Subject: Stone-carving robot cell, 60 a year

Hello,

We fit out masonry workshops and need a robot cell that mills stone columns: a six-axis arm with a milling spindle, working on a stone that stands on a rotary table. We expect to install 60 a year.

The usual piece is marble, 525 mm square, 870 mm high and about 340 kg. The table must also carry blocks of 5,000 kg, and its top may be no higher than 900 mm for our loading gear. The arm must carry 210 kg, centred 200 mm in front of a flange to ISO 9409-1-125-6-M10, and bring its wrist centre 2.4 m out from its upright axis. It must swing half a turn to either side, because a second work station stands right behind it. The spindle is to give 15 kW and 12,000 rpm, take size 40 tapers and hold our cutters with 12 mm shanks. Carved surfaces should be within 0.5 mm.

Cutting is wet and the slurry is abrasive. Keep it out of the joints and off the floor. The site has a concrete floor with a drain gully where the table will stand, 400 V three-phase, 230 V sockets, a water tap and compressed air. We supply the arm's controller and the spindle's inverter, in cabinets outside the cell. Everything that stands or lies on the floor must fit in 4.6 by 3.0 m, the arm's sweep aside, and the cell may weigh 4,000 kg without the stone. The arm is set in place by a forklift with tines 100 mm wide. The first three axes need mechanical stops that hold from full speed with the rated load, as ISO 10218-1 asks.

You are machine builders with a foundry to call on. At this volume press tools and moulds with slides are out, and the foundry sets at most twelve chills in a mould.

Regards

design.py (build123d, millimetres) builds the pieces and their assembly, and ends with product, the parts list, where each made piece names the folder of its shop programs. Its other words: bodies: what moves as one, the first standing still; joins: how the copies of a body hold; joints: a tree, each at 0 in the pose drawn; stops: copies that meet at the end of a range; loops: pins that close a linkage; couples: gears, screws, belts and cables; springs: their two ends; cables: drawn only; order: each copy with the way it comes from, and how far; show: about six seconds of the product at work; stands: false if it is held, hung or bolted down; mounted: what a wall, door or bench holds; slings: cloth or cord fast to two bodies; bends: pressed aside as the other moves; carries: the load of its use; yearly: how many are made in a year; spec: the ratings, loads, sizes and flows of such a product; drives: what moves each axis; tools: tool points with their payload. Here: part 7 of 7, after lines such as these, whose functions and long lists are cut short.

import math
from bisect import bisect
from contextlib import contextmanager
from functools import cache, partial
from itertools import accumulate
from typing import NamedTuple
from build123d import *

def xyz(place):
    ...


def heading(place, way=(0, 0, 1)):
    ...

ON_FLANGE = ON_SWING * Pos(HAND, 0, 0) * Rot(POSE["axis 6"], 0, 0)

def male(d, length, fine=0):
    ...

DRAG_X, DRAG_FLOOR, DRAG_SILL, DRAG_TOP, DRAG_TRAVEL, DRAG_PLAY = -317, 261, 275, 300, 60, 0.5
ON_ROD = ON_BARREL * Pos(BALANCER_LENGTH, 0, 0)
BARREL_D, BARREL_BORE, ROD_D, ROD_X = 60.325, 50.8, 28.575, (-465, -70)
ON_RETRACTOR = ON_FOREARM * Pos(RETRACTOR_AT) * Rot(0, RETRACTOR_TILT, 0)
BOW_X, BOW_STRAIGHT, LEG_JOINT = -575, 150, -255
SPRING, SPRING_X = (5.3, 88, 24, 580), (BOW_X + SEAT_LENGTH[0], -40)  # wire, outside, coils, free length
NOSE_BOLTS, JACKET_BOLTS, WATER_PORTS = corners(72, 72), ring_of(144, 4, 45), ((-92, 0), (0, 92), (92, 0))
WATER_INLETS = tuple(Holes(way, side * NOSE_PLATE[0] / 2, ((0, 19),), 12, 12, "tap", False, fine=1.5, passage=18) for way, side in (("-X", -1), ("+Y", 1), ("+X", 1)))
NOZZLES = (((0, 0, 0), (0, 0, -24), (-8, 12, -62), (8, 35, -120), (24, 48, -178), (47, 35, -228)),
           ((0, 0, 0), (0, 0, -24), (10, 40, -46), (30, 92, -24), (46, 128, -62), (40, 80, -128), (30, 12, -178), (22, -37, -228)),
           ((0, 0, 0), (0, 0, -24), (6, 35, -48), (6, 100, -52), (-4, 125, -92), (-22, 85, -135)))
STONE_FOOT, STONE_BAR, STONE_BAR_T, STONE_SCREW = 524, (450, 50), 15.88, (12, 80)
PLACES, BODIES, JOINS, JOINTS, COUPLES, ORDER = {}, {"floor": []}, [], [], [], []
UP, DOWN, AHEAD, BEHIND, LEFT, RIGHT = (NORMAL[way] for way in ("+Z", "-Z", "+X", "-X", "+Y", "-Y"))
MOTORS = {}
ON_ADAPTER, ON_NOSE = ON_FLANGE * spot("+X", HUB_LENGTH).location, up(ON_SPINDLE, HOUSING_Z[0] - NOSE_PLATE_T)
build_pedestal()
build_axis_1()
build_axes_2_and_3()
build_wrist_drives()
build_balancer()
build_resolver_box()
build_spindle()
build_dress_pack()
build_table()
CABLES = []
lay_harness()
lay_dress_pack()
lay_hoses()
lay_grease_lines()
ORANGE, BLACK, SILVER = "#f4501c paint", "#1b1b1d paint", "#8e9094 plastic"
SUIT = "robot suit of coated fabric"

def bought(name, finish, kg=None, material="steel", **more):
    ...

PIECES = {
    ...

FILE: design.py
    "Float valve": bought("float valve 1/2 with rim clip, 35 l/min at 3 bar", "#e4e0d8 plastic", 0.15, "PP"),

    "Water coupling": bought("hose coupling 1/2", "brass", material="brass"),
    "Stone": bought("marble block, part carved", "#e6ddd2 paint", 340, "marble", prop=True),
    "Stone screw": bought("clamping screw M12x80 with hexagon socket and blunt hardened point", "zinc steel", threads=male(*STONE_SCREW)),
    **{name: bought(f"{SUIT}, {name[5:]}", SILVER, kg, "fabric") for name, kg in (("Suit skirt", 0.4), ("Suit shoulder hood", 0.1), ("Suit sleeve", 0.9), ("Suit hood", 0.8), ("Suit sock", 0.3))},
}
PIECES["Rod end"]["threads"][0].update({"from": [ROD_X[1], 0, 0], "to": [ROD_X[1] - 30, 0, 0]})

DRIVES = {1: (5400, 13500, 123), 2: (6000, 15000, 115), 3: (4900, 12250, 112), 4: (1400, 3500, 179), 5: (1000, 2500, 172), 6: (800, 2000, 219), 7: (4000, 9000, 65)}  # rated and peak N m, degrees a second
CARVING = (  # axes 1 to 7, seconds
    (1.06, 4.19, 10.23, -0.6, -14.42, 7.41, 25, 0.9),  # down to the rim of the column's top
    (0.4, 9.36, 2.85, -0.52, -12.36, 6.18, 60, 1),  # face it, while the table turns
    (-19.26, 6.18, -1.16, -2.15, 16.27, 36.56, 84.5, 1),  # swing out to the side
    (-19.11, 12.68, 4.03, -12.07, 15.55, 68.98, 84.5, 0.5),  # into a flute
    (-19.14, 24.83, 1.04, -12.05, 15.18, 69.75, 84.5, 0.7),  # down it
    (-19.9, 24.86, 0.84, -12.05, 15.24, 69.28, 84.5, 0.2),  # out
    (-19.9, 24.86, 0.84, -12.05, 15.24, 69.28, 114.5, 0.7),  # index
    (-19.14, 24.83, 1.04, -12.05, 15.18, 69.75, 114.5, 0.2),  # into the next flute
    (-19.11, 12.68, 4.03, -12.07, 15.55, 68.98, 114.5, 0.7),  # up it
    (-20.49, 4.79, -1.72, -1.72, 16.47, 35.38, 114.5, 0.6),  # away
)
COUPLED = {5: "axis 4", 6: "axis 5"}

product = {
    "name": "Stone-carving robot cell",
    "yearly": 60,
    "pieces": PIECES,
    "bodies": BODIES,
    "joins": JOINS,
    "joints": JOINTS,
    "couples": COUPLES,
    "loops": [{"between": ["piston rod", "link arm"], "at": xyz(ON_ROD), "axis": heading(ON_ROD, LEFT)}],
    "stops": [{"joint": "retractor", "at": 0, "between": ["Seat ring-1", "Bow shell-1"]}, {"joint": "retractor", "at": LEG_JOINT - SPRING_X[0], "between": ["Seat ring-1", "Front shell-1"]},
              *({"joint": "drag stop", "at": end, "between": ["Drag stop-1", "Base-1"]} for end in (-DRAG_TRAVEL, DRAG_TRAVEL))],
    "bends": [[buffer, "Base-1"] for buffer in BODIES["drag stop"][1:]],
    "springs": [{"copy": "Return spring-1", "from": ["seat ring", xyz(ON_RETRACTOR * Pos(SPRING_X[0], 0, 0))], "to": ["forearm", xyz(ON_RETRACTOR * Pos(SPRING_X[1], 0, 0))]}],
    "slings": [["Suit sock-1", "wrist", "swing"]],
    "drives": [*({"joint": f"axis {axis}", "by": MOTORS[axis]["by"], "rated": rated, "peak": peak, "speed": speed, "brake": True, **({"with": COUPLED[axis]} if axis in COUPLED else {})} for axis, (rated, peak, speed) in DRIVES.items()),
               {"joint": "spindle", "by": ["Spindle stator-1", "Spindle shaft-1"], "rated": 24, "peak": 36, "speed": 72000}],
    "tools": [{"on": "Tool flange-1", "at": xyz(ON_FLANGE), "payload_kg": 210}],
    # Supply rails, from the controller's cabinet unless named: the drives' 560 V link, 70 A (six arm drives and the table's, 64 A peak
    # for a big motor on 4 mm2, 26 A for a wrist motor on 1.5 mm2); brakes 24 V, 8 A, a pair in each power cable; electronics 24 V, 1 A, in the data cable;
    # the spindle's inverter 400 V, 48 A peak; chiller and pump 230 V, 7 A, on their own cords.
    # Motors and brakes 1 to 6: power cables from the motor connector. Resolvers 1 to 6: resolver cables to the board, and the data cable on.
    # Motor, brake and resolver 7: the sockets on the table. Spindle, thermistor, tool switches: spindle connector, conduit, terminal box.
    # All cables and hoses that pass axis 1 are of robot grade, rated for a twist of 180 degrees a metre each way.
    # Earth: a core in each power cable, and a lead from each motor connector to the earth screw in its plate.
    # Fuses, the release air's valve and the two-channel stop circuit with its buttons and the fence's gate switch are the cabinet's;
    # the stop cuts all drives and lets the brakes close.
    "cables": CABLES,
    "order": ORDER,
    "show": [{"move": {**{f"axis {axis}": angle for axis, angle in enumerate(angles, 1)}, "spindle": 720 * k}, "seconds": seconds} for k, (*angles, seconds) in enumerate(CARVING, 1)],
    "carries": [{"on": ["Deck strip 1-1", "Deck strip 1-2", "Deck strip 2-1", "Deck strip 2-2"], "newtons": 49000}],
    "stands": False,
    "mounted": [*(f"Anchor-{k + 1}" for k in range(8)), "Pedestal foot-1"],
    "spec": {
        "grams": 3600000,  # an estimate: the arm's 1126 kg with pedestal, table, spindle, tray and chiller
        "volts": 400,
        "loads": [{"in": "Barrel-1", "bar": 330}],
        "flows": [{"of": "water", "bar": 1, "in": xyz(ON_NOSE * holes.places()[0] * Pos(0, 0, 20)), "out": xyz(ON_NOSE * Pos(port) * Pos(points[-1])), "bore": 3}
                  for holes, port, points in zip(WATER_INLETS, WATER_PORTS, NOZZLES)],
    },
}
